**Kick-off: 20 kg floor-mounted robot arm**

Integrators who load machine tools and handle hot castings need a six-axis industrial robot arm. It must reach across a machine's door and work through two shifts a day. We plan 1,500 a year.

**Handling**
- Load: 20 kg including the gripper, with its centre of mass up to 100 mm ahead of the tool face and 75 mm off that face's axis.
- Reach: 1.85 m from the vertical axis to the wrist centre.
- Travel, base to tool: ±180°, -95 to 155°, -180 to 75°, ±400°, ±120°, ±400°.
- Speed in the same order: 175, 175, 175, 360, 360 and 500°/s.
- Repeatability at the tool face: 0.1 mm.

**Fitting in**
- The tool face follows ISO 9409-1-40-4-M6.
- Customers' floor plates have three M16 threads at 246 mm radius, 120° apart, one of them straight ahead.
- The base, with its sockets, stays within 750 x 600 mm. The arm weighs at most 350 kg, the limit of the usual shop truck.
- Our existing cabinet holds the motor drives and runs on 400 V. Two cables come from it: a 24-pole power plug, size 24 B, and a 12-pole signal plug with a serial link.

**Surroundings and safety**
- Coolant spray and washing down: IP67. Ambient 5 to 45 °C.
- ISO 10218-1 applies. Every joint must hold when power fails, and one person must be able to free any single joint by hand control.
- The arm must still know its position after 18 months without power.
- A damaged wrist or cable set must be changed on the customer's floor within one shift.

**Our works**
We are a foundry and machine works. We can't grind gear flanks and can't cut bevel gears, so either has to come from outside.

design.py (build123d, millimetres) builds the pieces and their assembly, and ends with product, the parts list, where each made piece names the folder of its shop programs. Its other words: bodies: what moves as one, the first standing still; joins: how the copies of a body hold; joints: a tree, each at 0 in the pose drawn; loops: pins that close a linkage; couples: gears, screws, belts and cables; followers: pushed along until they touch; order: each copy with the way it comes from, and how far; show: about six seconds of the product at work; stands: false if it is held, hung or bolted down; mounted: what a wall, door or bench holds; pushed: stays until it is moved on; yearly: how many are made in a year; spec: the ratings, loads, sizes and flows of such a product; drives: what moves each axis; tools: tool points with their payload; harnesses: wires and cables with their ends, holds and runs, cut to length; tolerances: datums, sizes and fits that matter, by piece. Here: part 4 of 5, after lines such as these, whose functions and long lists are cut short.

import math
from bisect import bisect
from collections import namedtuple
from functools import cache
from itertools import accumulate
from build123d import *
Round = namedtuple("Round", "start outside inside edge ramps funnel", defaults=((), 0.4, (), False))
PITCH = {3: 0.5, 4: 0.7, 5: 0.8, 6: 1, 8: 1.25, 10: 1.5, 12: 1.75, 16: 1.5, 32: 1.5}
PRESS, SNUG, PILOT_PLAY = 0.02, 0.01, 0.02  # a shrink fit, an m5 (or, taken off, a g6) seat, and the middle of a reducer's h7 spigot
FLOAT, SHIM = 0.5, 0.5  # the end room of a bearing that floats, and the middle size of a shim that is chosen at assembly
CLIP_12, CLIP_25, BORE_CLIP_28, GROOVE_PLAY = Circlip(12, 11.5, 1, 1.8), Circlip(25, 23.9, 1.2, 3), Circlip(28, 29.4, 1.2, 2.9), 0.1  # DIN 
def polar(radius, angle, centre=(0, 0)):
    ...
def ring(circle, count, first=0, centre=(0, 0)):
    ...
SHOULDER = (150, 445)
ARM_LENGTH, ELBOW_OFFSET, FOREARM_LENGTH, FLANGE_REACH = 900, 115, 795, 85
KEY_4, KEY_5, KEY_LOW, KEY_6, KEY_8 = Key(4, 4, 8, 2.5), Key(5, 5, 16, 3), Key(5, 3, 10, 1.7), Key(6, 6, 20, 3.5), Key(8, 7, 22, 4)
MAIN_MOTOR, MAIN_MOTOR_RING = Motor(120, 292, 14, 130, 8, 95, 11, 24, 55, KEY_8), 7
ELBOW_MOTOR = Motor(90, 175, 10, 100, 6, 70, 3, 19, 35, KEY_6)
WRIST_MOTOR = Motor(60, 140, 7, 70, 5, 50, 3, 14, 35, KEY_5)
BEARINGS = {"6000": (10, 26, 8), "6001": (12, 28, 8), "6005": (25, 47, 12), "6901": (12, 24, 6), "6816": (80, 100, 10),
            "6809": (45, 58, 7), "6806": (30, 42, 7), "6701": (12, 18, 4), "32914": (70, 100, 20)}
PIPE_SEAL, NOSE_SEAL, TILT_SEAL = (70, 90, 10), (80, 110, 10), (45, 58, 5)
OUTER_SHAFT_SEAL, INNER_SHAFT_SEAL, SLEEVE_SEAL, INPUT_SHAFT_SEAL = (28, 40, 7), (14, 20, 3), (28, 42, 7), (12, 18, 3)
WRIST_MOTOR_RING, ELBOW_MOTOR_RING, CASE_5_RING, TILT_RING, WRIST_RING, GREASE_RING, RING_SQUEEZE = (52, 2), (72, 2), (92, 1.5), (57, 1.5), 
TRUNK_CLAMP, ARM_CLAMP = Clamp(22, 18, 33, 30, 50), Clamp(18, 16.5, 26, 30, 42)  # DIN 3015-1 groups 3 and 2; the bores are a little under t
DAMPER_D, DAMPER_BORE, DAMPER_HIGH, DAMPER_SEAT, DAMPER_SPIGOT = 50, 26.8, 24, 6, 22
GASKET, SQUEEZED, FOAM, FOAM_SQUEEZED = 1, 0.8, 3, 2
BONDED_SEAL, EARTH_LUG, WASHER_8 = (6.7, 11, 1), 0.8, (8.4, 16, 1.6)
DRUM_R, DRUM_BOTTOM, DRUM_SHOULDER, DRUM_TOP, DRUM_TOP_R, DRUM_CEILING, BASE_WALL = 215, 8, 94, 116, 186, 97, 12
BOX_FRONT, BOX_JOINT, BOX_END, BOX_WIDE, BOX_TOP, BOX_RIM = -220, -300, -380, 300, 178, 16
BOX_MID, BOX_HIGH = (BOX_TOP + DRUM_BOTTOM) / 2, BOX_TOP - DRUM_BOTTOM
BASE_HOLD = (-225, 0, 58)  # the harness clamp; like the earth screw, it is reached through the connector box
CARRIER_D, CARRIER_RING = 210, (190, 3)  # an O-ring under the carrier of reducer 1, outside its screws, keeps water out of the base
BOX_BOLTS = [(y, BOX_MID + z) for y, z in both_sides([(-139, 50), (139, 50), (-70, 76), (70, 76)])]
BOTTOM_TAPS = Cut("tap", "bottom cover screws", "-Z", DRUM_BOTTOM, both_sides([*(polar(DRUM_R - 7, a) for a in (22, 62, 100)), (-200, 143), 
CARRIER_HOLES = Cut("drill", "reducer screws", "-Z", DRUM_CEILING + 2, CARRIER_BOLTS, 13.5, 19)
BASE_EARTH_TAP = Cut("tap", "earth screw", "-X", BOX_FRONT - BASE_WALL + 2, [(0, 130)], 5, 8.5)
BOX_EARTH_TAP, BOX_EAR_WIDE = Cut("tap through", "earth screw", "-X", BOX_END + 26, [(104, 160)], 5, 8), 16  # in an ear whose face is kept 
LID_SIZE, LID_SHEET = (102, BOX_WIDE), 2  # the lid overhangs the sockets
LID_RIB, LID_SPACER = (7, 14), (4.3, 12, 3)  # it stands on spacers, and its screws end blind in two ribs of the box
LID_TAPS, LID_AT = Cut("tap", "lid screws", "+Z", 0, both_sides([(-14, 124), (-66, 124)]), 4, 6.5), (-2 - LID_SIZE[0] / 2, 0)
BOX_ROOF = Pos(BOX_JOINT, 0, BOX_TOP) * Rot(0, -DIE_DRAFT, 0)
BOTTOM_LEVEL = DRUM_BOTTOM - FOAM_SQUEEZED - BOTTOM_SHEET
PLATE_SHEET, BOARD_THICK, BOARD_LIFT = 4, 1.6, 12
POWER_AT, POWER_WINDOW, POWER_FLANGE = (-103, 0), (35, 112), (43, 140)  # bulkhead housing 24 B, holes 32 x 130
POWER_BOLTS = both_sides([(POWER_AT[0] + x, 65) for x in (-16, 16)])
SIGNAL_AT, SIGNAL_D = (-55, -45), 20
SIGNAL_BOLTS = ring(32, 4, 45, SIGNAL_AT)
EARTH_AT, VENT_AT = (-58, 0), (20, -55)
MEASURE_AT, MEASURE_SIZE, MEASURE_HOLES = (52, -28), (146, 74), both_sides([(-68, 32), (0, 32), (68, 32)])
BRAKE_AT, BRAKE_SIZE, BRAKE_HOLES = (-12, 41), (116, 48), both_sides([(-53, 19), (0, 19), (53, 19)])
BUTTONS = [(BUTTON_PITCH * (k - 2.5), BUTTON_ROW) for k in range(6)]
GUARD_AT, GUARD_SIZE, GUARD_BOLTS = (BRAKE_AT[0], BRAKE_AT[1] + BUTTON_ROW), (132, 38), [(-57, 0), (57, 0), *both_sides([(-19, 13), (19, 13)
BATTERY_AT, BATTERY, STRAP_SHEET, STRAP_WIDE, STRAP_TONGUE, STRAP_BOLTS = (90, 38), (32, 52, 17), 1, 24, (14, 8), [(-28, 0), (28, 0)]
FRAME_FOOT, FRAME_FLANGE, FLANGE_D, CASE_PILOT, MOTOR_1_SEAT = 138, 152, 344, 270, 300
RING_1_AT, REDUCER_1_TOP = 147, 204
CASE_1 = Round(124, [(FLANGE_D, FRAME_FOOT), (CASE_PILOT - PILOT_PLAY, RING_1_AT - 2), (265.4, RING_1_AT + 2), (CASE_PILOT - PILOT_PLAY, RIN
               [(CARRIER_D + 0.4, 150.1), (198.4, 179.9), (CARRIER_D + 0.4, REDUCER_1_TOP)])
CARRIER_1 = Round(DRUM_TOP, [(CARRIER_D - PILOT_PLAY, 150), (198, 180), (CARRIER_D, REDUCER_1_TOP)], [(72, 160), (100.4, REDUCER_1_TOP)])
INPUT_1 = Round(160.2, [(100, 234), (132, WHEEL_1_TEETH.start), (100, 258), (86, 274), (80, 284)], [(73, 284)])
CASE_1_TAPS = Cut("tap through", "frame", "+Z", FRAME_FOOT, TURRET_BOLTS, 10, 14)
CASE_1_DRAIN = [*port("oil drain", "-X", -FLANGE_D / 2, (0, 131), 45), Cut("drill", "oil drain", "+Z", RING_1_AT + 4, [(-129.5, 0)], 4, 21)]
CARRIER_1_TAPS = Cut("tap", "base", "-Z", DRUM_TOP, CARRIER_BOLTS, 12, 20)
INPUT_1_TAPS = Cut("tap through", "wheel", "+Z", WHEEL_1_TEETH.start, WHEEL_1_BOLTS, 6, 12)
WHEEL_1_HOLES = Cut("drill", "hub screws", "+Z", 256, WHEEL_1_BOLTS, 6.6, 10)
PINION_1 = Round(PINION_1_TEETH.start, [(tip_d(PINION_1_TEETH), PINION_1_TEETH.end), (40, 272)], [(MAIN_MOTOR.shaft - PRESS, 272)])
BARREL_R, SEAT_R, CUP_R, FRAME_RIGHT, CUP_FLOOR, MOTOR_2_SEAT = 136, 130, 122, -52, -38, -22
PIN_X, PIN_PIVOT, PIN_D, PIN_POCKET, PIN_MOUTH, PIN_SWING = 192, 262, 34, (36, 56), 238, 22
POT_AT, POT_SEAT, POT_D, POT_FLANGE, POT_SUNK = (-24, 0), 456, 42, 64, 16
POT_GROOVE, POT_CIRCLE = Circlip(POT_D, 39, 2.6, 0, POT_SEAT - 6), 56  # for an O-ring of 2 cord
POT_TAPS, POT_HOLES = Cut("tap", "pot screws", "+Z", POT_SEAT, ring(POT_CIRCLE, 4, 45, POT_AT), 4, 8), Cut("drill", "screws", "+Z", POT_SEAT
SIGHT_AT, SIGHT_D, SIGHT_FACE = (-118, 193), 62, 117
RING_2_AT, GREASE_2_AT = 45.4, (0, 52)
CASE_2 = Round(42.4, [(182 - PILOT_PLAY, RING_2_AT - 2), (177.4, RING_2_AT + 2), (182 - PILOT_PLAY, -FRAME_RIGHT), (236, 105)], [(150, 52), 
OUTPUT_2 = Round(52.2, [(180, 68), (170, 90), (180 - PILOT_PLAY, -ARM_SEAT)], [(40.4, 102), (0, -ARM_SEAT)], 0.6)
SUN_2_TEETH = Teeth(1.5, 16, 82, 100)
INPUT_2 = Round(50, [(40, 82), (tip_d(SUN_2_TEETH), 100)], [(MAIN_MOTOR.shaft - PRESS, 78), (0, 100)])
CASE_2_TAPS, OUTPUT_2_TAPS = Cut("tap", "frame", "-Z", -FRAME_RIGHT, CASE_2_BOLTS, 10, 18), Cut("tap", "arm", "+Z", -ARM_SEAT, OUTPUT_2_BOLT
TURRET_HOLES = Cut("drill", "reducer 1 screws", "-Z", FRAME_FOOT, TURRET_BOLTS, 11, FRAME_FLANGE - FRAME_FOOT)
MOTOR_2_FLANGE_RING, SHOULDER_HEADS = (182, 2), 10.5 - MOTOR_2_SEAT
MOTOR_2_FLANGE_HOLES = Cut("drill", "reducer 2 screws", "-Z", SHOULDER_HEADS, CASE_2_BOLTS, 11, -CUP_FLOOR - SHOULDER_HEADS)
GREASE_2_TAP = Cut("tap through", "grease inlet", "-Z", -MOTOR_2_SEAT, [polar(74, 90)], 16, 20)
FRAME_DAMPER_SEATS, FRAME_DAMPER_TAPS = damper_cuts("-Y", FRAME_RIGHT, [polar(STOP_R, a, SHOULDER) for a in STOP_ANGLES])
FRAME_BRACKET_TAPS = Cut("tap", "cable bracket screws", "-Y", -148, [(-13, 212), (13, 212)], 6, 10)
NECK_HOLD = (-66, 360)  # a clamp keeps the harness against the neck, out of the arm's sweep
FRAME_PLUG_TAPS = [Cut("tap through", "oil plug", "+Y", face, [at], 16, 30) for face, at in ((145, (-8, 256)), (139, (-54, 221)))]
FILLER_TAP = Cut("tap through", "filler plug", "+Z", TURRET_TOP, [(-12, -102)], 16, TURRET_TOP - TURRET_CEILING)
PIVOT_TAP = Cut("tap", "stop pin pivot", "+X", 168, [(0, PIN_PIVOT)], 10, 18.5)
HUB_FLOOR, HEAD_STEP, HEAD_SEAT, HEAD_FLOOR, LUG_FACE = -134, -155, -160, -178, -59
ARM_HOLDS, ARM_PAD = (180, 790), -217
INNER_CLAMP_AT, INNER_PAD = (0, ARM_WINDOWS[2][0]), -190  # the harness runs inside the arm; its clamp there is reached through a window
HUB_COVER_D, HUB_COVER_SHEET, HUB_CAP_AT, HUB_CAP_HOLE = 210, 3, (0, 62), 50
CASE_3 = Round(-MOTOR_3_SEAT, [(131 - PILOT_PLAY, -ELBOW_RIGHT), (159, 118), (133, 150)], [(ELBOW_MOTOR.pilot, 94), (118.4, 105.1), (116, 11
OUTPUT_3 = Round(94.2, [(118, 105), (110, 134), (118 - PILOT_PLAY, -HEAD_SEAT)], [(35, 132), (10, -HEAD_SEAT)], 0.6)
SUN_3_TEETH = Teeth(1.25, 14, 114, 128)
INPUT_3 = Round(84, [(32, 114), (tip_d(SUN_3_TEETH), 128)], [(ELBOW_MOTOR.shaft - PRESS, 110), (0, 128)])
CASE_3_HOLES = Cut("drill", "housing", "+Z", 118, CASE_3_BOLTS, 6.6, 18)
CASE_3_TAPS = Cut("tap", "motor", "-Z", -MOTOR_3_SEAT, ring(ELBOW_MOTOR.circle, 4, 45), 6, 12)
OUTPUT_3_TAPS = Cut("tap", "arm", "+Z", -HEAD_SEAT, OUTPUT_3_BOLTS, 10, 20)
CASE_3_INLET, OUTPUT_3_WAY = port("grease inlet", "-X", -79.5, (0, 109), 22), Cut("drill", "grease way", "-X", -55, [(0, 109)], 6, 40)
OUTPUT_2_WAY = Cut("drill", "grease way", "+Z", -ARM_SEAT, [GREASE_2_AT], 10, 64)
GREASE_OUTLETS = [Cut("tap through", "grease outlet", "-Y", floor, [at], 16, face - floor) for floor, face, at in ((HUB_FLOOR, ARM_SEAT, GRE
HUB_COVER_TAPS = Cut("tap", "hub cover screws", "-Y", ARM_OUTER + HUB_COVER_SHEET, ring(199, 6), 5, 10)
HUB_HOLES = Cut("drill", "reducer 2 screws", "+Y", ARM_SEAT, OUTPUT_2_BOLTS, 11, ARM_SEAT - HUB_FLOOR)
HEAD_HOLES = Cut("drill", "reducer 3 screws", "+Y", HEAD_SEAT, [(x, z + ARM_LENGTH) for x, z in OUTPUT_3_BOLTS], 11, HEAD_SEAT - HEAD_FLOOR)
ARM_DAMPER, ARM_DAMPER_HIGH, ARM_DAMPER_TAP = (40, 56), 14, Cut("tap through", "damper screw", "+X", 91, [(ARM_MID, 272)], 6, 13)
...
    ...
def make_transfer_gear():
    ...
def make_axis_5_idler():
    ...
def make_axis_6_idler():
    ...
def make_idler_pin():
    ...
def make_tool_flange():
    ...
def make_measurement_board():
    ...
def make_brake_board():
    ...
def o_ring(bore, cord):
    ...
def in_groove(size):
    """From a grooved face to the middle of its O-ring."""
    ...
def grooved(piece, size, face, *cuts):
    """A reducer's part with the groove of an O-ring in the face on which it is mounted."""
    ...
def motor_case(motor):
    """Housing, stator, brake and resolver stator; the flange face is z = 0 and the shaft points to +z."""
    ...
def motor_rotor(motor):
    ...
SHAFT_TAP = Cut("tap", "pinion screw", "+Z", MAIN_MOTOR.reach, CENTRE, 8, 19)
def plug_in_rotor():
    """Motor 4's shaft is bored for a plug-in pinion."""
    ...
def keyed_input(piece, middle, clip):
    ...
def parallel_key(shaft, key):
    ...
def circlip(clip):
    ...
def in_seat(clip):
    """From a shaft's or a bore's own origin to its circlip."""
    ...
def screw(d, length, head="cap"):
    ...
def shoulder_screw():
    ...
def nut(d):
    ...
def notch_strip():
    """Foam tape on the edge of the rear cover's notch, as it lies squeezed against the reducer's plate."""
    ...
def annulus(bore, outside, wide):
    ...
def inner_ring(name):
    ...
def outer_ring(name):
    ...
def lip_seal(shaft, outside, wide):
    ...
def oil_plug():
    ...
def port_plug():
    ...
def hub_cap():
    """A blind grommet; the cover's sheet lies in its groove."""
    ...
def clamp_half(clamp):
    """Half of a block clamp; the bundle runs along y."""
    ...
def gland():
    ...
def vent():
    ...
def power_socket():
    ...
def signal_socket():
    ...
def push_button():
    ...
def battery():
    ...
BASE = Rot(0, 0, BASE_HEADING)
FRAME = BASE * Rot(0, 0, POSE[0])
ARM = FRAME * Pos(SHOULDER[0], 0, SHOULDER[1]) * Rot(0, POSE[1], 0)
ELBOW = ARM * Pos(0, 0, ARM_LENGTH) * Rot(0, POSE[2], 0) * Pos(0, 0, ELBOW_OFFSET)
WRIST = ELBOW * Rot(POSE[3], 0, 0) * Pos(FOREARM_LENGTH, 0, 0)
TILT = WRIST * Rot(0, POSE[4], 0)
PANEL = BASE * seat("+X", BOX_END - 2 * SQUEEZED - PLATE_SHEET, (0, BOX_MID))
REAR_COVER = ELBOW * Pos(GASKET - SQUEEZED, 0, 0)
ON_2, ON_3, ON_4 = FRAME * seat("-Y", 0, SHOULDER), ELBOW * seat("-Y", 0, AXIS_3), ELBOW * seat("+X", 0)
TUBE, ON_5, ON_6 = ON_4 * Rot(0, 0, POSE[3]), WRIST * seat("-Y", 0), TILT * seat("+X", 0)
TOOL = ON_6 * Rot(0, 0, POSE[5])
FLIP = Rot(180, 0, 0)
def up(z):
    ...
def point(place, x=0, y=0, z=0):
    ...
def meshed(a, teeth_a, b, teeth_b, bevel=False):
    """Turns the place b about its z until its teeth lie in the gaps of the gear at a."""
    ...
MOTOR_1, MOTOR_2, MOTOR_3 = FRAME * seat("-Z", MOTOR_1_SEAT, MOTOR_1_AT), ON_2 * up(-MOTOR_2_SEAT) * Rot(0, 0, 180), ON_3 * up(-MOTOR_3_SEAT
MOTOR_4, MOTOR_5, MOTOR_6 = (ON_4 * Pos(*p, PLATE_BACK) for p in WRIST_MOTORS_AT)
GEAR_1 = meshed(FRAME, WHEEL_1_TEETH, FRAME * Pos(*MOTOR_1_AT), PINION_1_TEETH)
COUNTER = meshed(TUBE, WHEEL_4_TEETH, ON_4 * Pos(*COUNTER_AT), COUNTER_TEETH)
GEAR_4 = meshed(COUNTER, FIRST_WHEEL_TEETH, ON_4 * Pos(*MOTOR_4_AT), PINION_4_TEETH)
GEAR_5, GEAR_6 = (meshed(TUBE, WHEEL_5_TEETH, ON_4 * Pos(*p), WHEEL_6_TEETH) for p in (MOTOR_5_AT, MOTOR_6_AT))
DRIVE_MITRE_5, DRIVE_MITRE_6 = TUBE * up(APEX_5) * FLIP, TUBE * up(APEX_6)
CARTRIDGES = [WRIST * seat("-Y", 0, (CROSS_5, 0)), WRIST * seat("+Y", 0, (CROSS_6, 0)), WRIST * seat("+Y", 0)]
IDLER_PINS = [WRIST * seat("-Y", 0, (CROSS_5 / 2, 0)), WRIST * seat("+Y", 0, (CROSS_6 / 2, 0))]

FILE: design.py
SHAFT_5, SHAFT_6 = (meshed(a, MITRE_TEETH, b, MITRE_TEETH, True) for a, b in zip((DRIVE_MITRE_5, DRIVE_MITRE_6), CARTRIDGES))
IDLERS = [meshed(SHAFT_5, TRANSFER_TEETH, IDLER_PINS[0], IDLER_5_TEETH), meshed(SHAFT_6, TRANSFER_TEETH, IDLER_PINS[1], TRANSFER_TEETH)]
WAVE_5, TRUNNION = meshed(IDLERS[0], IDLER_5_TEETH, ON_5, TRANSFER_TEETH), meshed(IDLERS[1], TRANSFER_TEETH, CARTRIDGES[2], TRANSFER_TEETH)
WAVE_6 = meshed(TRUNNION, MITRE_TEETH, ON_6, MITRE_TEETH, True)
CROSS_SHAFTS = [SHAFT_5, SHAFT_6, TRUNNION]
SIDE_COVERS = [WRIST * seat(way, side * (FORK_SIDE + SQUEEZED)) for way, side in (("-Y", -1), ("+Y", 1))]
DAMPERS = [*(FRAME * p for p in seats(FRAME_DAMPER_TAPS)), ELBOW * seats(ELBOW_DAMPER_TAP)[0]]
ARM_FRONT = ARM * seats(ARM_DAMPER_TAP)[0]
OIL_PLUGS = [link * p for link, cut in ((FRAME, FRAME_PLUG_TAPS[0]), (FRAME, FRAME_PLUG_TAPS[1]), (ELBOW, CASE_PLUG_TAP), (ELBOW, NOSE_PLUG_TAP), (WRIST, FORK_PLUG_TAP), (FRAME, FILLER_TAP), (ON_2, GREASE_2_TAP),
                                        (ARM, GREASE_OUTLETS[0]), (ARM, GREASE_OUTLETS[1])) for p in seats(cut)]
PORT_PLUGS = [link * seats(cut)[0] for link, cut in ((SIDE_COVERS[0], SIDE_PLUG_TAP), (SIDE_COVERS[1], SIDE_PLUG_TAP), (FRAME, CASE_1_DRAIN[0]), (ON_3, CASE_3_INLET[0]))]
BUSHES = [ON_4 * Pos(*BUSH_AT, face) * Rot(0, 0, COUNTER_ANGLE + 90) * turn for face, turn in ((SPLIT, FLIP), (GEAR_FLOOR, Pos()))]
POT, ENTRY = FRAME * Pos(*POT_AT), ON_4 * up(ENTRY_TAPS.level + SQUEEZED)
GLAND, BOX = ENTRY * seats(GLAND_TAP)[0], BASE * Pos(-SQUEEZED, 0, 0)
HUB_COVER = ARM * seat("-Y", HUB_COVER_TAPS.level)
# each circlip: its place, and the copy whose groove it lies in
SHAFT_CLIPS = [*((p * in_seat(CROSS_CLIP), f"Cross shaft-{k}") for k, p in enumerate(CROSS_SHAFTS, 1)), (TUBE * in_seat(INNER_CLIP), "Inner drive shaft-1"),
               *((p * in_seat(END_CLIP), f"Cross shaft-{k}") for k, p in enumerate(CROSS_SHAFTS, 1)), (WAVE_5 * in_seat(END_CLIP), "Reducer 5 wave generator-1"),
               *((p * in_seat(END_CLIP), f"Idler pin-{k}") for k, p in enumerate(IDLER_PINS, 1)), (WAVE_6 * in_seat(INPUT_6_CLIP), "Reducer 6 wave generator-1")]
BORE_CLIPS = [*((p * in_seat(CARTRIDGE_CLIP), f"Bearing cartridge-{k}") for k, p in enumerate(CARTRIDGES, 1)), *((p * in_seat(IDLER_CLIP), f"Axis {k} idler-1") for k, p in enumerate(IDLERS, 5))]
SHOULDER_SHELF = FRAME * Pos(0, FRAME_BRACKET_TAPS.level, FRAME_BRACKET_TAPS.at[0][1] + BRACKET_DROP)
ELBOW_SHELF = ELBOW * Plane((WALL_FRONT, *polar(ELBOW_SHELF_R, ELBOW_HOLD_ANGLE)), (0, *polar(1, ELBOW_HOLD_ANGLE + 90)), (0, *polar(-1, ELBOW_HOLD_ANGLE))).location

TRUNK_CLAMPS = [BASE * seat("-X", BASE_HOLD[0], BASE_HOLD[1:]) * Rot(0, 0, 90)]
ARM_CLAMPS = [SHOULDER_SHELF * Pos(0, -SHOULDER_BRACKET.clamp_at, ARM_CLAMP.half) * Rot(0, 0, SHOULDER_BRACKET.turn), *(ARM * seat("-Y", ARM_PAD - ARM_CLAMP.half, (0, z)) for z in ARM_HOLDS),
              ELBOW_SHELF * Pos(0, -ELBOW_BRACKET.clamp_at, -BRACKET_SHEET - ARM_CLAMP.half) * Rot(0, 0, ELBOW_BRACKET.turn) * FLIP,
              FRAME * seat("-Y", FRAME_RIGHT - ARM_CLAMP.half, NECK_HOLD), ARM * seat("+Y", INNER_PAD + ARM_CLAMP.half, INNER_CLAMP_AT)]
# each bearing: its place, the copy in its bore, the copy round it
BEARING_SEATS = {
    "6816": [(FRAME * up(274), "Reducer 1 centre gear-1", "Frame-1")],
    "32914": [(ON_4 * up(z), "Forearm tube-1", "Elbow housing-1") for z in (REAR_BEARING, FRONT_BEARING)],
    "6000": [(COUNTER * up(z), "Countershaft-1", f"Eccentric bush-{k}") for k, z in enumerate((COUNTERSHAFT.start, GEAR_FLOOR), 1)],
    "6005": [(TUBE * up(SHAFT_BEARING), "Outer drive shaft-1", "Axis 4 wheel-1"), (TUBE * up(SLEEVE_BEARING), "Input sleeve-1", "Wrist fork-1")],
    "6806": [(TUBE * up(INPUT_SLEEVE.outside[4][1] - 7), "Input sleeve-1", "Seal housing-1")], "6701": [(TUBE * up(TUBE_END), "Input shaft-1", "Input sleeve-1")],
    "6901": [(TUBE * up(INNER_SHAFT.start), "Inner drive shaft-1", "Motor plate-1"), (TUBE * up(APEX_6 + 30), "Input shaft-1", "Wrist fork-1")],
    "6001": [*((p * up(z), f"Cross shaft-{k}", f"Bearing cartridge-{k}") for k, p in enumerate(CARTRIDGES, 1) for z in CARTRIDGE_BEARINGS),
             *((p * up(TRANSFER_TEETH.start), f"Idler pin-{k}", f"Axis {k + 4} idler-1") for k, p in enumerate(IDLER_PINS, 1))],
    "6809": [(CARTRIDGES[2] * up(30), "Bearing cartridge-3", "Tilt housing-1")]}


def motor_screws(place, motor):
    return [place * Pos(*p, -motor.flange) * FLIP for p in ring(motor.circle, 4, 45)]


def far_side(cut):
    """The places of screws that enter drilled holes from their other end."""
    return [p * FLIP for p in seats(cut, -cut.depth)]


if __name__ == "__main__":
    main_motor, main_rotor, wrist_motor, wrist_rotor = motor_case(MAIN_MOTOR), motor_rotor(MAIN_MOTOR), motor_case(WRIST_MOTOR), motor_rotor(WRIST_MOTOR)
    damper, damper_sleeve, plate_gasket, eccentric_bush, cartridge_shim = make_damper(), make_damper_sleeve(), make_plate_gasket(), make_eccentric_bush(), make_cartridge_shim()
    wrist_pinion, mitre_gear, transfer_gear, gear_spacer = make_wrist_motor_pinion(), mitre(MITRE_HUB, KEY_4, MITRE_TEETH.start), make_transfer_gear(), make_gear_spacer()
    cross_shaft, cartridge, idler_pin, wrist_cover, wrist_gasket, button = make_cross_shaft(), make_bearing_cartridge(), make_idler_pin(), make_wrist_cover(), make_wrist_gasket(), push_button()
    assembly = Compound(children=[
        BASE * make_base(),  # Base-1
        BASE * make_bottom_cover(),  # Bottom cover-1
        BASE * up(DRUM_BOTTOM - (FOAM + FOAM_SQUEEZED) / 2) * make_bottom_gasket(),  # Bottom gasket-1
        *[BASE * p * screw(5, 12, "button") for p in seats(BOTTOM_TAPS, DRUM_BOTTOM - BOTTOM_LEVEL)],  # Bottom cover screw
        BASE * seats(BASE_EARTH_TAP, EARTH_LUG)[0] * screw(5, 8),  # Base earth screw-1
        BOX * make_connector_box(),  # Connector box-1
        BOX * seats(BOX_EARTH_TAP, EARTH_LUG)[0] * screw(5, 10),  # Box earth screw-1
        BOX * BOX_ROOF * up(LID_SPACER[2]) * make_box_lid(),  # Box lid-1
        *[BOX * BOX_ROOF * p * annulus(*LID_SPACER) for p in seats(LID_TAPS)],  # Lid spacer
        *[BOX * BOX_ROOF * p * screw(4, 10, "button") for p in seats(LID_TAPS, LID_SPACER[2] + LID_SHEET)],  # Box lid screw
        PANEL * make_connector_plate(),  # Connector plate-1
        *[BASE * seat("+X", x - (GASKET + SQUEEZED) / 2, (0, BOX_MID)) * plate_gasket for x in (BOX_END - SQUEEZED, BOX_JOINT)],  # Plate gasket
        *[PANEL * Pos(y, z - BOX_MID) * FLIP * annulus(*BONDED_SEAL) for y, z in BOX_BOLTS],  # Bonded washer
        *[PANEL * Pos(y, z - BOX_MID, -BONDED_SEAL[2]) * FLIP * screw(6, 100) for y, z in BOX_BOLTS],  # Connector box screw
        PANEL * Pos(*POWER_AT) * power_socket(),  # Power socket-1
        *[PANEL * Pos(*p, -4) * FLIP * screw(4, 8) for p in POWER_BOLTS],  # Power socket screw
        PANEL * Pos(*SIGNAL_AT) * signal_socket(),  # Signal socket-1
        *[PANEL * Pos(*p, -3) * FLIP * screw(3, 8) for p in SIGNAL_BOLTS],  # Signal socket screw
        PANEL * Pos(*GUARD_AT, -(GASKET + SQUEEZED) / 2) * make_button_membrane(),  # Button membrane-1
        PANEL * Pos(*GUARD_AT, -SQUEEZED - PLATE_SHEET) * make_button_guard(),  # Button guard-1
        *[PANEL * Pos(*p, -SQUEEZED - PLATE_SHEET) * FLIP * screw(4, 10) for p in shifted(GUARD_BOLTS, GUARD_AT)],  # Guard screw
        PANEL * Pos(*EARTH_AT) * FLIP * screw(5, 12),  # Earth stud-1
        PANEL * Pos(*EARTH_AT, PLATE_SHEET + EARTH_LUG) * nut(5),  # Earth nut-1
        PANEL * Pos(*VENT_AT) * FLIP * vent(),  # Breather drain-1
        PANEL * Pos(*BATTERY_AT, PLATE_SHEET) * battery(),  # Backup battery-1
        PANEL * Pos(*BATTERY_AT, PLATE_SHEET) * make_battery_strap(),  # Battery strap-1
        *[PANEL * Pos(*p, PLATE_SHEET + STRAP_SHEET) * screw(4, 5) for p in shifted(STRAP_BOLTS, BATTERY_AT)],  # Strap screw
        *[PANEL * Pos(*p) * annulus(3, 4.2, BOARD_LIFT) for p in STANDOFFS],  # Standoff
        PANEL * Pos(*MEASURE_AT, BOARD_LIFT) * make_measurement_board(),  # Measurement board-1
        PANEL * Pos(*BRAKE_AT, BOARD_LIFT) * make_brake_board(),  # Brake board-1
        *[PANEL * Pos(*p, BOARD_LIFT) * button for p in shifted(BUTTONS, BRAKE_AT)],  # Brake release button
        *[PANEL * Pos(*p, BOARD_LIFT + BOARD_THICK) * screw(3, 8) for p in STANDOFFS],  # Board screw
        BASE * grooved(CARRIER_1, CARRIER_RING, seat("-Z", DRUM_TOP), CARRIER_1_TAPS),  # Reducer 1 carrier-1
        BASE * seat("-Z", DRUM_TOP) * in_groove(CARRIER_RING) * o_ring(*CARRIER_RING),  # Carrier O-ring-1
        FRAME * turned(CASE_1, CASE_1_TAPS, *CASE_1_DRAIN),  # Reducer 1 case-1
        FRAME * turned(INPUT_1, INPUT_1_TAPS),  # Reducer 1 centre gear-1
        FRAME * up(RING_1_AT) * o_ring(265.4, 3),  # Reducer 1 O-ring-1
        *[BASE * p * screw(12, 35) for p in seats(CARRIER_HOLES)],  # Carrier screw
        BASE * make_cable_pipe(),  # Cable pipe-1
        FRAME * make_axis_1_wheel(),  # Axis 1 wheel-1
        *[FRAME * p * screw(6, 20) for p in seats(WHEEL_1_HOLES)],  # Axis 1 wheel screw
        FRAME * make_frame(),  # Frame-1
        *[FRAME * p * screw(10, 25) for p in far_side(TURRET_HOLES)],  # Turret screw
        FRAME * up(290) * lip_seal(*PIPE_SEAL),  # Pipe seal-1
        POT * make_harness_pot(),  # Harness pot-1
        POT * potting(),  # Harness potting-1
        POT * up(sum(groove_ends(POT_GROOVE)) / 2) * o_ring(POT_GROOVE.groove, 2),  # Pot O-ring-1
        *[POT * p * screw(4, 10) for p in seats(POT_HOLES)],  # Pot screw
        FRAME * seat("+Y", SIGHT_FACE - 8, SIGHT_AT) * turned(Round(0, [(SIGHT_D + 3 * PRESS, 10)], [(SIGHT_D - 6, 7), (0, 10)], 1)),  # Sight cap-1
        FRAME * Pos(PIN_X, 0, PIN_PIVOT) * make_stop_pin(),  # Stop pin-1
        FRAME * seats(PIVOT_TAP)[0] * shoulder_screw(),  # Stop pin screw-1
        *[p * main_motor for p in (MOTOR_1, MOTOR_2)],  # Main motor
        *[p * main_rotor for p in (GEAR_1 * up(MOTOR_1_SEAT) * FLIP, MOTOR_2)],  # Main motor rotor
        *[p * up(MAIN_MOTOR_RING) * o_ring(90.4, 3) for p in (MOTOR_1, MOTOR_2)],  # Motor O-ring
        *[p * screw(8, 25) for m in (MOTOR_1, MOTOR_2) for p in motor_screws(m, MAIN_MOTOR)],  # Main motor screw
        GEAR_1 * make_axis_1_pinion(),  # Axis 1 pinion-1
        GEAR_1 * up(PINION_1.start) * FLIP * annulus(8.4, 30, 3),  # Pinion washer-1
        GEAR_1 * up(PINION_1.start - 3) * FLIP * screw(8, 20),  # Thread lock pinion screw-1
        ON_2 * turned(CASE_2, CASE_2_TAPS),  # Reducer 2 case-1
        ARM * seat("-Y", 0) * grooved(OUTPUT_2, GREASE_RING, seats(OUTPUT_2_WAY)[0], OUTPUT_2_TAPS, OUTPUT_2_WAY),  # Reducer 2 output-1
        ON_2 * Rot(0, 0, 180) * gear(INPUT_2, SUN_2_TEETH, KEY_8),  # Reducer 2 input gear-1
        ON_2 * up(RING_2_AT) * o_ring(177.4, 3),  # Reducer 2 O-ring-1
        ON_2 * make_motor_2_flange(),  # Motor 2 flange-1
        FRAME * seat("+Y", CUP_FLOOR, SHOULDER) * in_groove(MOTOR_2_FLANGE_RING) * o_ring(*MOTOR_2_FLANGE_RING),  # Motor 2 flange O-ring-1
        *[ON_2 * p * screw(10, 35) for p in seats(MOTOR_2_FLANGE_HOLES)],  # Shoulder screw
        ARM * make_lower_arm(),  # Lower arm-1
        *[ARM * p * screw(10, 35) for p in far_side(HUB_HOLES)],  # Arm hub screw
        *[ARM * p * screw(10, 35) for p in far_side(HEAD_HOLES)],  # Arm head screw
        *[ARM * seats(cut, -cut.depth)[0] * in_groove(GREASE_RING) * o_ring(*GREASE_RING) for cut in GREASE_OUTLETS],  # Grease way O-ring
        HUB_COVER * make_hub_cover(),  # Hub cover-1
        HUB_COVER * Pos(*HUB_CAP_AT) * hub_cap(),  # Hub cap-1
        *[ARM * p * screw(5, 12, "button") for p in seats(HUB_COVER_TAPS, HUB_COVER_SHEET)],  # Hub cover screw
        *[p * damper for p in DAMPERS],  # Damper
        *[p * damper_sleeve for p in DAMPERS],  # Damper sleeve
        *[p * up(DAMPER_SEAT) * screw(12, 25) for p in DAMPERS],  # Damper screw
        ARM_FRONT * make_arm_damper(),  # Arm damper-1
        ARM_FRONT * make_arm_damper_sleeve(),  # Arm damper sleeve-1
        ARM_FRONT * up(ARM_DAMPER_HOLE.level) * screw(6, 16, "button"),  # Arm damper screw-1
        ELBOW * make_elbow_housing(),  # Elbow housing-1
        ON_3 * turned(CASE_3, CASE_3_HOLES, CASE_3_TAPS, *CASE_3_INLET),  # Reducer 3 case-1
        ARM * seat("-Y", 0, (0, ARM_LENGTH)) * grooved(OUTPUT_3, GREASE_RING, up(-HEAD_SEAT), OUTPUT_3_TAPS, OUTPUT_3_WAY),  # Reducer 3 output-1
        ON_3 * gear(INPUT_3, SUN_3_TEETH, KEY_6),  # Reducer 3 input gear-1
        *[ON_3 * p * screw(6, 30) for p in seats(CASE_3_HOLES)],  # Reducer 3 screw
        MOTOR_3 * motor_case(ELBOW_MOTOR),  # Axis 3 motor-1
        MOTOR_3 * motor_rotor(ELBOW_MOTOR),  # Axis 3 motor rotor-1
        MOTOR_3 * in_groove(ELBOW_MOTOR_RING) * o_ring(*ELBOW_MOTOR_RING),  # Axis 3 motor O-ring-1
        *[p * screw(6, 20) for p in motor_screws(MOTOR_3, ELBOW_MOTOR)],  # Axis 3 motor screw
        ELBOW * make_motor_plate(),  # Motor plate-1
        *[ON_4 * Pos(*p, SPLIT - 11) * annulus(0, 6, 20) for p in PLATE_DOWELS],  # Plate dowel
        *[ELBOW * p * screw(5, 25) for p in seats(PLATE_TAPS, SPLIT - PLATE_BACK)],  # Motor plate screw
        MOTOR_4 * wrist_motor,  # Axis 4 motor-1
        MOTOR_4 * plug_in_rotor(),  # Axis 4 motor rotor-1
        *[p * wrist_motor for p in (MOTOR_5, MOTOR_6)],  # Wrist motor
        *[p * up(PLATE_BACK) * wrist_rotor for p in (GEAR_5, GEAR_6)],  # Wrist motor rotor
        *[p * in_groove(WRIST_MOTOR_RING) * o_ring(*WRIST_MOTOR_RING) for p in (MOTOR_4, MOTOR_5, MOTOR_6)],  # Wrist motor O-ring
        *[p * screw(5, 14) for m in (MOTOR_4, MOTOR_5, MOTOR_6) for p in motor_screws(m, WRIST_MOTOR)],  # Wrist motor screw
        GEAR_4 * make_axis_4_pinion(),  # Axis 4 pinion-1
        *[p * wrist_pinion for p in (GEAR_5 * up(WHEEL_5_TEETH.end + WHEEL_6_TEETH.start) * FLIP, GEAR_6)],  # Wrist motor pinion
        COUNTER * make_countershaft(),  # Countershaft-1
        *[p * eccentric_bush for p in BUSHES],  # Eccentric bush
        *[p * up((ECCENTRIC_BUSH.outside[0][1] + BUSH_LONG) / 2) * o_ring(*BUSH_RING) for p in BUSHES],  # Bush O-ring
        *[p * up(BUSH_LONG + BUSH_FLOOR) * annulus(*WASHER_8) for p in BUSHES],  # Bush washer
        *[p * up(BUSH_LONG + BUSH_FLOOR + WASHER_8[2]) * nut(BUSH_STEM) for p in BUSHES],  # Bush nut
        COUNTER * make_axis_4_first_wheel(),  # Axis 4 first wheel-1
        REAR_COVER * make_rear_cover(),  # Rear cover-1
        REAR_COVER * notch_strip(),  # Notch strip-1
        ON_4 * up(SPLIT - (GASKET + SQUEEZED) / 2) * make_cover_gasket(),  # Cover gasket-1
        *[ELBOW * p * screw(6, 20) for p in seats(COVER_TAPS, SQUEEZED + COVER_LUG)],  # Rear cover screw
        ENTRY * up(-(GASKET + SQUEEZED) / 2) * make_entry_gasket(),  # Entry gasket-1
        ENTRY * make_entry_cup(),  # Entry cup-1
        *[ENTRY * Pos(*p, ENTRY_FLANGE) * screw(5, 12) for p in ENTRY_BOLTS],  # Entry cup screw
        GLAND * gland(),  # Harness gland-1
        ON_4 * up(NOSE_END - NOSE_SEAL[2]) * lip_seal(*NOSE_SEAL),  # Nose seal-1
        TUBE * make_forearm_tube(),  # Forearm tube-1
        TUBE * make_axis_4_wheel(),  # Axis 4 wheel-1
        TUBE * up(REAR_BEARING - SHIM) * annulus(70.2, 79, SHIM),  # Preload shim-1
        *[TUBE * p * screw(5, 25) for p in seats(WHEEL_4_HOLES)],  # Axis 4 wheel screw
        TUBE * make_outer_drive_shaft(),  # Outer drive shaft-1
        TUBE * make_inner_drive_shaft(),  # Inner drive shaft-1
        TUBE * up(TUBE_START + 1) * lip_seal(*OUTER_SHAFT_SEAL),  # Outer shaft seal-1
        TUBE * up(OUTER_SHAFT.start + 0.5) * lip_seal(*INNER_SHAFT_SEAL),  # Inner shaft seal-1
        TUBE * up(INNER_SPLINE.start - SPRING_FITTED) * make_coupling_spring(),  # Coupling spring-1
        TUBE * make_input_sleeve(),  # Input sleeve-1
        TUBE * make_input_shaft(),  # Input shaft-1
        TUBE * up(sum(groove_ends(OUTER_PILOT)) / 2) * o_ring(OUTER_PILOT.groove, 1.5),  # Outer pilot O-ring-1
        TUBE * up(sum(groove_ends(INNER_PILOT)) / 2) * o_ring(INNER_PILOT.groove, 1),  # Inner pilot O-ring-1
        TUBE * make_seal_housing(),  # Seal housing-1
        TUBE * up(HOUSING_GROOVE.face - 1) * o_ring(HOUSING_GROOVE.groove, 1.5),  # Seal housing O-ring-1
        *[TUBE * p * screw(4, 12) for p in seats(SEAL_HOUSING_HOLES)],  # Seal housing screw
        TUBE * up(SEAL_HOUSING.inside[0][1] + SLEEVE_SEAL[2]) * FLIP * lip_seal(*SLEEVE_SEAL),  # Input sleeve seal-1
        TUBE * up(INPUT_SLEEVE.inside[0][1]) * FLIP * lip_seal(*INPUT_SHAFT_SEAL),  # Input shaft seal-1
        DRIVE_MITRE_5 * up(HOLLOW_BACK) * annulus(25.1, 31, SHIM),  # Outer shaft shim-1
        TUBE * make_axis_5_wheel(),  # Axis 5 wheel-1
        TUBE * make_axis_6_wheel(),  # Axis 6 wheel-1
        *[TUBE * up(z) * parallel_key(25, KEY_LOW) for z in OUTER_KEYS],  # Outer shaft key
        *[TUBE * up(z) * parallel_key(12, KEY_4) for z in INNER_KEYS],  # Inner shaft key
        COUNTER * up(COUNTER_KEY) * parallel_key(12, KEY_4),  # Countershaft key-1
        *[p * up(z) * parallel_key(12, KEY_4) for p in CROSS_SHAFTS for z in CROSS_KEYS],  # Cross shaft key
        TUBE * in_seat(OUTER_CLIP) * circlip(CLIP_25),  # Outer shaft circlip-1
        *[p * circlip(CLIP_12) for p, _ in SHAFT_CLIPS],  # Circlip
        *[p * circlip(BORE_CLIP_28) for p, _ in BORE_CLIPS],  # Bore circlip
        WRIST * make_wrist_fork(),  # Wrist fork-1
        TUBE * up(TUBE_TURNED.outside[-1][1] + (1 - RING_SQUEEZE) * WRIST_RING[1] / 2) * o_ring(*WRIST_RING),  # Wrist O-ring-1

        *[TUBE * p * annulus(0, GUIDE_HOLES.d, GUIDE_LONG) for p in seats(GUIDE_HOLES, -GUIDE_HOLES.depth)],  # Wrist dowel
        *[WRIST * seat("+X", THROAT, p) * screw(10, 130) for p in WRIST_BOLTS],  # Wrist screw
        DRIVE_MITRE_5 * mitre(HOLLOW_HUB, KEY_LOW, HOLLOW_STEP),  # Hollow mitre gear-1
        *[p * mitre_gear for p in (*CROSS_SHAFTS, DRIVE_MITRE_6, WAVE_6)],  # Mitre gear
        *[p * annulus(12.1, 15, SHIM) for p in (*(q * up(MITRE_BACK) for q in (*CROSS_SHAFTS, DRIVE_MITRE_6, WAVE_6)), WAVE_6 * up(INPUT_6_CLIP.face))],  # Mitre shim
        *[p * cross_shaft for p in CROSS_SHAFTS],  # Cross shaft
        *[p * up(z) * gear_spacer for p in CROSS_SHAFTS for z in SPACERS],  # Gear spacer
        *[p * cartridge for p in CARTRIDGES],  # Bearing cartridge
        *[p * up(POCKET_FLOOR) * cartridge_shim for p in CARTRIDGES],  # Cartridge shim
        CARTRIDGES[2] * up(CARTRIDGE_GROOVE.face - 1) * o_ring(CARTRIDGE_GROOVE.groove, 1.5),  # Cartridge O-ring-1
        *[c * p * screw(4, 12, "sunk") for c in CARTRIDGES for p in seats(CARTRIDGE_CUTS[0], -0.02)],  # Cartridge screw
        *[p * transfer_gear for p in (*CROSS_SHAFTS, WAVE_5)],  # Transfer gear
        *[p * idler_pin for p in IDLER_PINS],  # Idler pin
        IDLERS[0] * make_axis_5_idler(),  # Axis 5 idler-1
        IDLERS[1] * make_axis_6_idler(),  # Axis 6 idler-1
        ON_5 * grooved(CASE_5, CASE_5_RING, seat("-Z", CASE_5.outside[0][1]), CASE_5_HOLES),  # Reducer 5 circular spline-1
        TILT * seat("-Y", 0) * grooved(OUTPUT_5, TILT_RING, seat("-Z", OUTPUT_5.start), OUTPUT_5_TAPS),  # Reducer 5 flexspline-1
        WAVE_5 * keyed_input(INPUT_5, CROSS_KEYS[1], END_CLIP),  # Reducer 5 wave generator-1
        ON_5 * seat("-Z", CASE_5.outside[0][1]) * in_groove(CASE_5_RING) * o_ring(*CASE_5_RING),  # Reducer 5 O-ring-1
        *[p * seat("-Z", z) * in_groove(TILT_RING) * o_ring(*TILT_RING) for p, z in ((ON_5, OUTPUT_5.start), (ON_6, TILT_NOSE))],  # Tilt housing O-ring
        *[ON_5 * p * screw(4, 16) for p in seats(CASE_5_HOLES)],  # Reducer 5 screw
        *[p * wrist_cover for p in SIDE_COVERS],  # Wrist cover
        *[p * up(-(GASKET + SQUEEZED) / 2) * wrist_gasket for p in SIDE_COVERS],  # Wrist gasket
        *[c * Pos(*p, SIDE_COVER_FLANGE) * screw(4, 12) for c in SIDE_COVERS for p in SIDE_BOLTS],  # Wrist cover screw
        TILT * make_tilt_housing(),  # Tilt housing-1
        *[TILT * p * screw(6, 20) for p in far_side(TILT_CUTS[-1])],  # Tilt housing screw
        CARTRIDGES[2] * up(TILT_SIDE - TILT_SEAL[2]) * lip_seal(*TILT_SEAL),  # Tilt seal-1
        ON_6 * grooved(CASE_6, TILT_RING, seat("-Z", TILT_NOSE), *CASE_6_CUTS),  # Reducer 6 circular spline-1
        TOOL * turned(OUTPUT_6, OUTPUT_6_TAPS, OUTPUT_6_DOWEL),  # Reducer 6 flexspline-1
        WAVE_6 * keyed_shaft(INPUT_6, CROSS_SEATS[:1], [INPUT_6_CLIP]),  # Reducer 6 wave generator-1
        WAVE_6 * up(CROSS_KEYS[0]) * parallel_key(12, KEY_4),  # Reducer 6 key-1
        *[ON_6 * p * screw(4, 30) for p in seats(CASE_6_HOLES)],  # Reducer 6 screw
        TOOL * make_tool_flange(),  # Tool flange-1
        *[TOOL * p * screw(4, 16) for p in seats(FLANGE_HOLES)],  # Tool flange screw
        *[TOOL * p * screw(4, 12) for p in seats(FLANGE_INNER_HOLES)],  # Inner flange screw
        TOOL * seats(OUTPUT_6_DOWEL, -OUTPUT_6_DOWEL.depth - 1)[0] * annulus(0, OUTPUT_6_DOWEL.d - SNUG, FLANGE_DOWEL_LONG),  # Flange dowel-1
        *[p * oil_plug() for p in OIL_PLUGS],  # Oil plug
        *[p * port_plug() for p in PORT_PLUGS],  # Port plug
        *[p * inner_ring("6816") for p, _, _ in BEARING_SEATS["6816"]],  # Bearing 6816 inner ring
        *[p * outer_ring("6816") for p, _, _ in BEARING_SEATS["6816"]],  # Bearing 6816 outer ring
        *[p * inner_ring("32914") for p, _, _ in BEARING_SEATS["32914"]],  # Bearing 32914 inner ring
        *[p * outer_ring("32914") for p, _, _ in BEARING_SEATS["32914"]],  # Bearing 32914 outer ring
        *[p * inner_ring("6000") for p, _, _ in BEARING_SEATS["6000"]],  # Bearing 6000 inner ring
        *[p * outer_ring("6000") for p, _, _ in BEARING_SEATS["6000"]],  # Bearing 6000 outer ring
        *[p * inner_ring("6005") for p, _, _ in BEARING_SEATS["6005"]],  # Bearing 6005 inner ring
        *[p * outer_ring("6005") for p, _, _ in BEARING_SEATS["6005"]],  # Bearing 6005 outer ring
        *[p * inner_ring("6901") for p, _, _ in BEARING_SEATS["6901"]],  # Bearing 6901 inner ring
        *[p * outer_ring("6901") for p, _, _ in BEARING_SEATS["6901"]],  # Bearing 6901 outer ring
        *[p * inner_ring("6001") for p, _, _ in BEARING_SEATS["6001"]],  # Bearing 6001 inner ring
        *[p * outer_ring("6001") for p, _, _ in BEARING_SEATS["6001"]],  # Bearing 6001 outer ring
        *[p * inner_ring("6809") for p, _, _ in BEARING_SEATS["6809"]],  # Bearing 6809 inner ring
        *[p * outer_ring("6809") for p, _, _ in BEARING_SEATS["6809"]],  # Bearing 6809 outer ring
        *[p * inner_ring("6806") for p, _, _ in BEARING_SEATS["6806"]],  # Bearing 6806 inner ring
        *[p * outer_ring("6806") for p, _, _ in BEARING_SEATS["6806"]],  # Bearing 6806 outer ring
        *[p * inner_ring("6701") for p, _, _ in BEARING_SEATS["6701"]],  # Bearing 6701 inner ring
        *[p * outer_ring("6701") for p, _, _ in BEARING_SEATS["6701"]],  # Bearing 6701 outer ring
        SHOULDER_SHELF * make_shoulder_cable_bracket(),  # Shoulder cable bracket-1
        ELBOW_SHELF * make_elbow_cable_bracket(),  # Elbow cable bracket-1
        *[f * p * screw(6, 14) for f, cut in ((FRAME, FRAME_BRACKET_TAPS), (ELBOW, ELBOW_BRACKET_TAPS)) for p in seats(cut, BRACKET_SHEET)],  # Thread lock bracket screw
        *[p * half * clamp_half(TRUNK_CLAMP) for p in TRUNK_CLAMPS for half in (FLIP, Pos())],  # Trunk clamp half
        *[p * half * clamp_half(ARM_CLAMP) for p in ARM_CLAMPS for half in (FLIP, Pos())],  # Arm clamp half
        *[c * Pos(*p, TRUNK_CLAMP.half) * screw(6, 45) for c in TRUNK_CLAMPS for p in ring(TRUNK_CLAMP.pitch, 2)],  # Trunk clamp screw
        *[c * Pos(*p, ARM_CLAMP.half) * screw(6, 40) for c in ARM_CLAMPS for p in ring(ARM_CLAMP.pitch, 2)],  # Arm clamp screw
    ])


# ================================================================ the product
ORANGE, STEEL, BLACK_STEEL = "#d9561a paint", "ground steel", "blackened steel"
GEAR_STEEL, SHAFT_STEEL, IRON, ALUMINIUM = "case-hardening steel 16MnCr5", "alloy steel 42CrMo4", "ductile iron", "aluminium A356"  # A356 is heat treated to T6 before it is milled
MADE = [
    (IRON, ORANGE, ["Base", "Frame", "Lower arm", "Forearm tube", "Tilt housing"]),
    (ALUMINIUM, ORANGE, ["Elbow housing", "Wrist fork"]), ("aluminium A380", "black paint", ["Connector box", "Entry cup"]),
    ("aluminium A380", ORANGE, ["Rear cover", "Wrist cover"]), ("aluminium 6061-T6", "aluminium", ["Motor plate"]),
    (GEAR_STEEL, STEEL, ["Axis 1 wheel", "Axis 1 pinion", "Axis 4 pinion", "Axis 4 first wheel", "Countershaft", "Axis 4 wheel", "Wrist motor pinion", "Axis 5 wheel",
                         "Axis 6 wheel", "Transfer gear", "Axis 5 idler", "Axis 6 idler"]),
    (SHAFT_STEEL, "steel", ["Outer drive shaft", "Inner drive shaft", "Input sleeve", "Input shaft", "Cross shaft", "Idler pin", "Tool flange"]), (SHAFT_STEEL, "zinc steel", ["Stop pin"]),
    ("steel C45", "steel", ["Cable pipe", "Bearing cartridge", "Seal housing", "Gear spacer"]), ("steel C45", "zinc steel", ["Eccentric bush", "Damper sleeve", "Arm damper sleeve"]),
    ("steel DC01", "zinc steel", ["Bottom cover", "Battery strap"]), ("mild steel S235", "zinc steel", ["Connector plate", "Button guard"]),
    ("mild steel S235", ORANGE, ["Shoulder cable bracket", "Hub cover"]), ("mild steel S235", "black paint", ["Elbow cable bracket"]),
    ("rubber NBR", "black rubber", ["Damper", "Arm damper", "Entry gasket", "Plate gasket", "Cover gasket", "Wrist gasket", "Button membrane"]),
    ("foam", "black rubber", ["Bottom gasket"]),  # it is closed-cell EPDM
    ("FR4", "green", ["Measurement board", "Brake board"]), ("spring steel", "steel", ["Coupling spring"]),
    ("steel C45", BLACK_STEEL, ["Motor 2 flange"]), ("aluminium 6061-T6", ORANGE, ["Harness pot"]), ("steel DC01", "steel", ["Cartridge shim"]), ("steel DC01", "black paint", ["Box lid"])]
# Axis 1, the elbow's gears and the wrist each run in oil of their own. Elbow and wrist are filled to four fifths, so that their gears dip in every pose and the air left takes up the oil's growth.
# Reducers 2 and 3 are packed with grease, and each has an inlet and an outlet. The motor plate is bedded on liquid sealant.
# Stop pin, damper and gear screws are locked, and port plugs and screws in the open threads of gear cases and connector plate sealed, with anaerobic paste. No fill or film is drawn
# name: size, count
CAP_SCREWS = {
    "Connector box screw": ("M6x100", 8), "Power socket screw": ("M4x8", 4), "Signal socket screw": ("M3x8", 4), "Guard screw": ("M4x10", len(GUARD_BOLTS)), "Earth stud": ("M5x12", 1),
    "Strap screw": ("M4x5", 2), "Board screw": ("M3x8", 12), "Carrier screw": ("M12x35", 16), "Axis 1 wheel screw": ("M6x20", 6), "Turret screw": ("M10x25", 14),
    "Base earth screw": ("M5x8", 1), "Main motor screw": ("M8x25", 8), "Thread lock pinion screw": ("M8x20", 1), "Shoulder screw": ("M10x35", 16), "Arm hub screw": ("M10x35", 16),
    "Arm head screw": ("M10x35", 8), "Damper screw": ("M12x25", 3), "Reducer 3 screw": ("M6x30", 16), "Axis 3 motor screw": ("M6x20", 4), "Motor plate screw": ("M5x25", 10),
    "Wrist motor screw": ("M5x14", 12), "Rear cover screw": ("M6x20", 6), "Axis 4 wheel screw": ("M5x25", 8), "Wrist screw": ("M10x130", 4), "Reducer 5 screw": ("M4x16", 8),
    "Wrist cover screw": ("M4x12", 20), "Tilt housing screw": ("M6x20", 6), "Reducer 6 screw": ("M4x30", 8), "Tool flange screw": ("M4x16", 4), "Thread lock bracket screw": ("M6x14", 4),
    "Trunk clamp screw": ("M6x45", 2), "Arm clamp screw": ("M6x40", 12), "Seal housing screw": ("M4x12", 4), "Inner flange screw": ("M4x12", 4), "Box earth screw": ("M5x10", 1),
    "Pot screw": ("M4x10", 4), "Entry cup screw": ("M5x12", 6)}
PAINTED_OVER = ("Turret screw", "Main motor screw", "Arm hub screw", "Arm head screw", "Reducer 3 screw", "Wrist cover screw", "Thread lock bracket screw", "Pot screw")


def copies(name, first=1, last=None):
    return [f"{name}-{k}" for k in range(first, (last or CAP_SCREWS[name][1]) + 1)]


def unit(name, grams, finish=STEEL, *taps, material="steel"):
    threads = [{"male": False, "d": cut.d, "pitch": PITCH[cut.d], "from": point(p), "to": point(p, z=-cut.depth)} for cut in taps for p in seats(cut)]
    return {"bought": name, "grams": grams, "finish": finish, "material": material, "threads": threads}


def screwed_in(d, length):
    return {"threads": [{"male": True, "d": d, "pitch": PITCH[d], "from": [0, 0, 0], "to": [0, 0, -length]}]}


MAIN_SERVO = "AC servo motor IP67 400 V 2.5 kW, 11 N m rated, 30 N m peak, up to 4500 rpm, with resolver, thermistor and 24 V brake 20 N m"
ELBOW_SERVO = "AC servo motor IP67 400 V 1.1 kW, 3.8 N m rated, 11 N m peak, up to 4500 rpm, with resolver, thermistor and 24 V brake 8 N m"
WRIST_SERVO = "AC servo motor IP67 400 V 0.5 kW, 1.3 N m rated, 3.8 N m peak, up to 6000 rpm, with resolver, thermistor and 24 V brake 2 N m"
PLUG_IN_SERVO = WRIST_SERVO + ", bored shaft"
REDUCER_1 = "hollow cycloidal reducer RV-155C 33.62:1 with mounting flange, centre gear, main bearings and lip seal"
REDUCER_2 = "cycloidal reducer RV-125N 145.61:1 with input gear, main bearings and lip seal"
REDUCER_3 = "cycloidal reducer RV-42N 126:1 with motor flange, input gear, main bearings and lip seal"
REDUCER_5 = "flat strain wave reducer size 25 80:1 with input shaft, cross roller bearing and lip seal"
REDUCER_6 = "flat strain wave reducer size 20 50:1 with input shaft, cross roller bearing and lip seal"
MITRE = "stock zerol mitre gear, module 2, 20 teeth, hardened and ground, bore %d with keyway"
PIECES = {
    **{name: {"folder": name.lower().replace(" ", "_"), "material": material, "finish": finish} for material, finish, names in MADE for name in names},
    **{name: {"bought": "ISO4762 " + size, "finish": ORANGE if name in PAINTED_OVER else BLACK_STEEL} for name, (size, _) in CAP_SCREWS.items()},
    "Bottom cover screw": {"bought": "ISO7380 M5x12"}, "Cartridge screw": {"bought": "ISO10642 M4x12"}, "Standoff": {"bought": "STANDOFF M3x12"},  # the standoffs are blind
    "Earth nut": {"bought": "ISO4032 M5"}, "Plate dowel": {"bought": "ISO2338 6x20"}, "Wrist dowel": {"bought": "ISO2338 8x60"}, "Flange dowel": {"bought": "ISO2338 5x12"},
    "Bush nut": {"bought": "ISO4032 M8"}, "Bush washer": {"bought": "ISO7089 M8"}, "Box lid screw": {"bought": "ISO7380 M4x10", "finish": BLACK_STEEL}, "Arm damper screw": {"bought": "ISO7380 M6x16"},
    "Lid spacer": unit("spacer washer %g x %g x %g" % LID_SPACER, 2.3, "zinc steel"),
    "Pinion washer": unit("shaft end washer 8.4 x 30 x 3", 15), "Bonded washer": unit("bonded sealing washer M6, %g x %g x %g" % BONDED_SEAL, 0.4, "zinc steel"),
    "Stop pin screw": unit("shoulder screw ISO 7379 12 x 60, M10, class 12.9", 80, ORANGE) | screwed_in(10, 16),
    "Mitre gear": unit(MITRE % 12, 65), "Hollow mitre gear": unit(MITRE % 25, 95), "Port plug": {"bought": "ISO4026 M8x8", "finish": BLACK_STEEL},
    "Hub cover screw": {"bought": "ISO7380 M5x12", "finish": ORANGE}, "Hub cap": unit("blind grommet for a 50 hole in 3 sheet", 11, "black rubber", material="rubber NBR"),
    **{name + " shim": unit(f"peel shim {size} x 0.5", grams) for name, size, grams in (("Preload", "70 x 79", 4), ("Outer shaft", "25 x 31", 1), ("Mitre", "12 x 15", 0.3))},
    "Notch strip": unit("self-adhesive closed-cell EPDM foam tape 4 x 3", 1, "black rubber", material="foam"),
    "Outer shaft key": unit("parallel key DIN 6885-3 A 5x3x10", 1), **{name + " key": unit("parallel key DIN 6885 A 4x4x8", 1) for name in ("Inner shaft", "Countershaft", "Cross shaft", "Reducer 6")},
    "Outer shaft circlip": unit("circlip DIN 471 25x1.2", 2, BLACK_STEEL, material="spring steel") | {"flexible": True},
    "Circlip": unit("circlip DIN 471 12x1", 0.5, BLACK_STEEL, material="spring steel") | {"flexible": True},
    "Bore circlip": unit("circlip DIN 472 28x1.2", 2, BLACK_STEEL, material="spring steel") | {"flexible": True},
    "Main motor": unit(MAIN_SERVO, 10500, ORANGE), "Main motor rotor": unit(MAIN_SERVO, 3500, STEEL, SHAFT_TAP),
    "Axis 3 motor": unit(ELBOW_SERVO, 3900, "black paint"), "Axis 3 motor rotor": unit(ELBOW_SERVO, 1300),
    "Axis 4 motor": unit(PLUG_IN_SERVO, 1450, "black paint"), "Axis 4 motor rotor": unit(PLUG_IN_SERVO, 500),
    "Wrist motor": unit(WRIST_SERVO, 1450, "black paint"), "Wrist motor rotor": unit(WRIST_SERVO, 500),
    "Reducer 1 carrier": unit(REDUCER_1, 16000, STEEL, CARRIER_1_TAPS), "Reducer 1 case": unit(REDUCER_1, 15000, ORANGE, CASE_1_TAPS, CASE_1_DRAIN[0]), "Reducer 1 centre gear": unit(REDUCER_1, 3000, STEEL, INPUT_1_TAPS),
    "Reducer 2 case": unit(REDUCER_2, 6500, ORANGE, CASE_2_TAPS), "Reducer 2 output": unit(REDUCER_2, 8500, BLACK_STEEL, OUTPUT_2_TAPS), "Reducer 2 input gear": unit(REDUCER_2, 280),
    "Reducer 3 case": unit(REDUCER_3, 3300, ORANGE, CASE_3_TAPS, CASE_3_INLET[0]), "Reducer 3 output": unit(REDUCER_3, 4000, BLACK_STEEL, OUTPUT_3_TAPS), "Reducer 3 input gear": unit(REDUCER_3, 150),
    "Reducer 5 circular spline": unit(REDUCER_5, 450), "Reducer 5 flexspline": unit(REDUCER_5, 400, STEEL, OUTPUT_5_TAPS), "Reducer 5 wave generator": unit(REDUCER_5, 70),
    "Reducer 6 circular spline": unit(REDUCER_6, 480, ORANGE), "Reducer 6 flexspline": unit(REDUCER_6, 220, STEEL, OUTPUT_6_TAPS), "Reducer 6 wave generator": unit(REDUCER_6, 90),
    **{name: unit("radial lip seal FKM %d x %d x %d" % size, grams, "black rubber", material="rubber FKM") for name, size, grams in (
        ("Pipe seal", PIPE_SEAL, 35), ("Nose seal", NOSE_SEAL, 55), ("Tilt seal", TILT_SEAL, 8), ("Outer shaft seal", OUTER_SHAFT_SEAL, 7), ("Inner shaft seal", INNER_SHAFT_SEAL, 1),
        ("Input sleeve seal", SLEEVE_SEAL, 8), ("Input shaft seal", INPUT_SHAFT_SEAL, 1))},
    **{name + " O-ring": {"bought": "ORING %gx3" % bore} for name, bore in (("Reducer 1", 265.4), ("Reducer 2", 177.4), ("Motor", 90.4))},
    **{name + " O-ring": {"bought": "ORING %gx%g" % size} for name, size in (("Wrist motor", WRIST_MOTOR_RING), ("Axis 3 motor", ELBOW_MOTOR_RING), ("Reducer 5", CASE_5_RING),
                                                                            ("Tilt housing", TILT_RING), ("Wrist", WRIST_RING), ("Cartridge", (CARTRIDGE_GROOVE.groove, 1.5)),
                                                                            ("Seal housing", (HOUSING_GROOVE.groove, 1.5)), ("Grease way", GREASE_RING), ("Bush", BUSH_RING), ("Pot", (POT_GROOVE.groove, 2)),
                                                                            ("Outer pilot", (OUTER_PILOT.groove, 1.5)), ("Inner pilot", (INNER_PILOT.groove, 1)), ("Motor 2 flange", MOTOR_2_FLANGE_RING),
                                                                            ("Carrier", CARRIER_RING))},
    "Sight cap": unit("sealing cap VK 62 x 10, coated steel", 38, "black paint"),
    "Oil plug": unit("screw plug DIN 908 M16x1.5 with seal", 24, BLACK_STEEL) | screwed_in(16, 12),
    "Harness gland": unit("barrier cable gland M32x1.5, IP68, its pot filled with compound round the single cores", 110, "black paint", material="brass") | screwed_in(GLAND_TAP.d, 9),
    "Harness potting": unit("two-part polyurethane potting compound, Shore A 70, poured round the single cores", 16, "black rubber", material="TPU"),
    "Breather drain": unit("breather drain plug M16x1.5 with seal, IP67", 18, "nickel", material="brass") | screwed_in(16, 6),
    "Trunk clamp half": unit("cable block clamp half DIN 3015, %g mm" % TRUNK_CLAMP.bore, 18, "black plastic", material="PP"),
    "Arm clamp half": unit("cable block clamp half DIN 3015, %g mm" % ARM_CLAMP.bore, 12, "#d9561a plastic", material="PP"),
    "Power socket": unit("heavy-duty bulkhead socket 24 B with gasket, 24 poles and leading PE, 500 V 16 A, cage clamps", 290, "grey paint", material="aluminium"),
    "Signal socket": unit("circular flange socket with gasket, 12 poles, 5 A", 40, "nickel", material="brass"),
    "Brake release button": unit("sealed push button switch for boards, 12 x 12, 24 V 2 A", 3, "black plastic", material="PA6"),
    "Backup battery": unit("lithium backup battery 7.2 V 2.6 Ah, primary, with protection and leads", 42, "blue plastic", material="plastic"),
    **{f"Bearing {name} {part} ring": {"bought": "BEARING " + name} for name in ("6000", "6001", "6005", "6901") for part in ("inner", "outer")},
    **{f"Bearing {name} {part} ring": unit(f"{kind} bearing {name}, %d x %d x %d" % BEARINGS[name], grams * share)
       for name, kind, grams in (("6816", "ball", 150), ("6809", "ball", 40), ("6806", "ball", 26), ("6701", "ball", 3), ("32914", "tapered roller", 490)) for part, share in (("inner", 0.3), ("outer", 0.7))}}
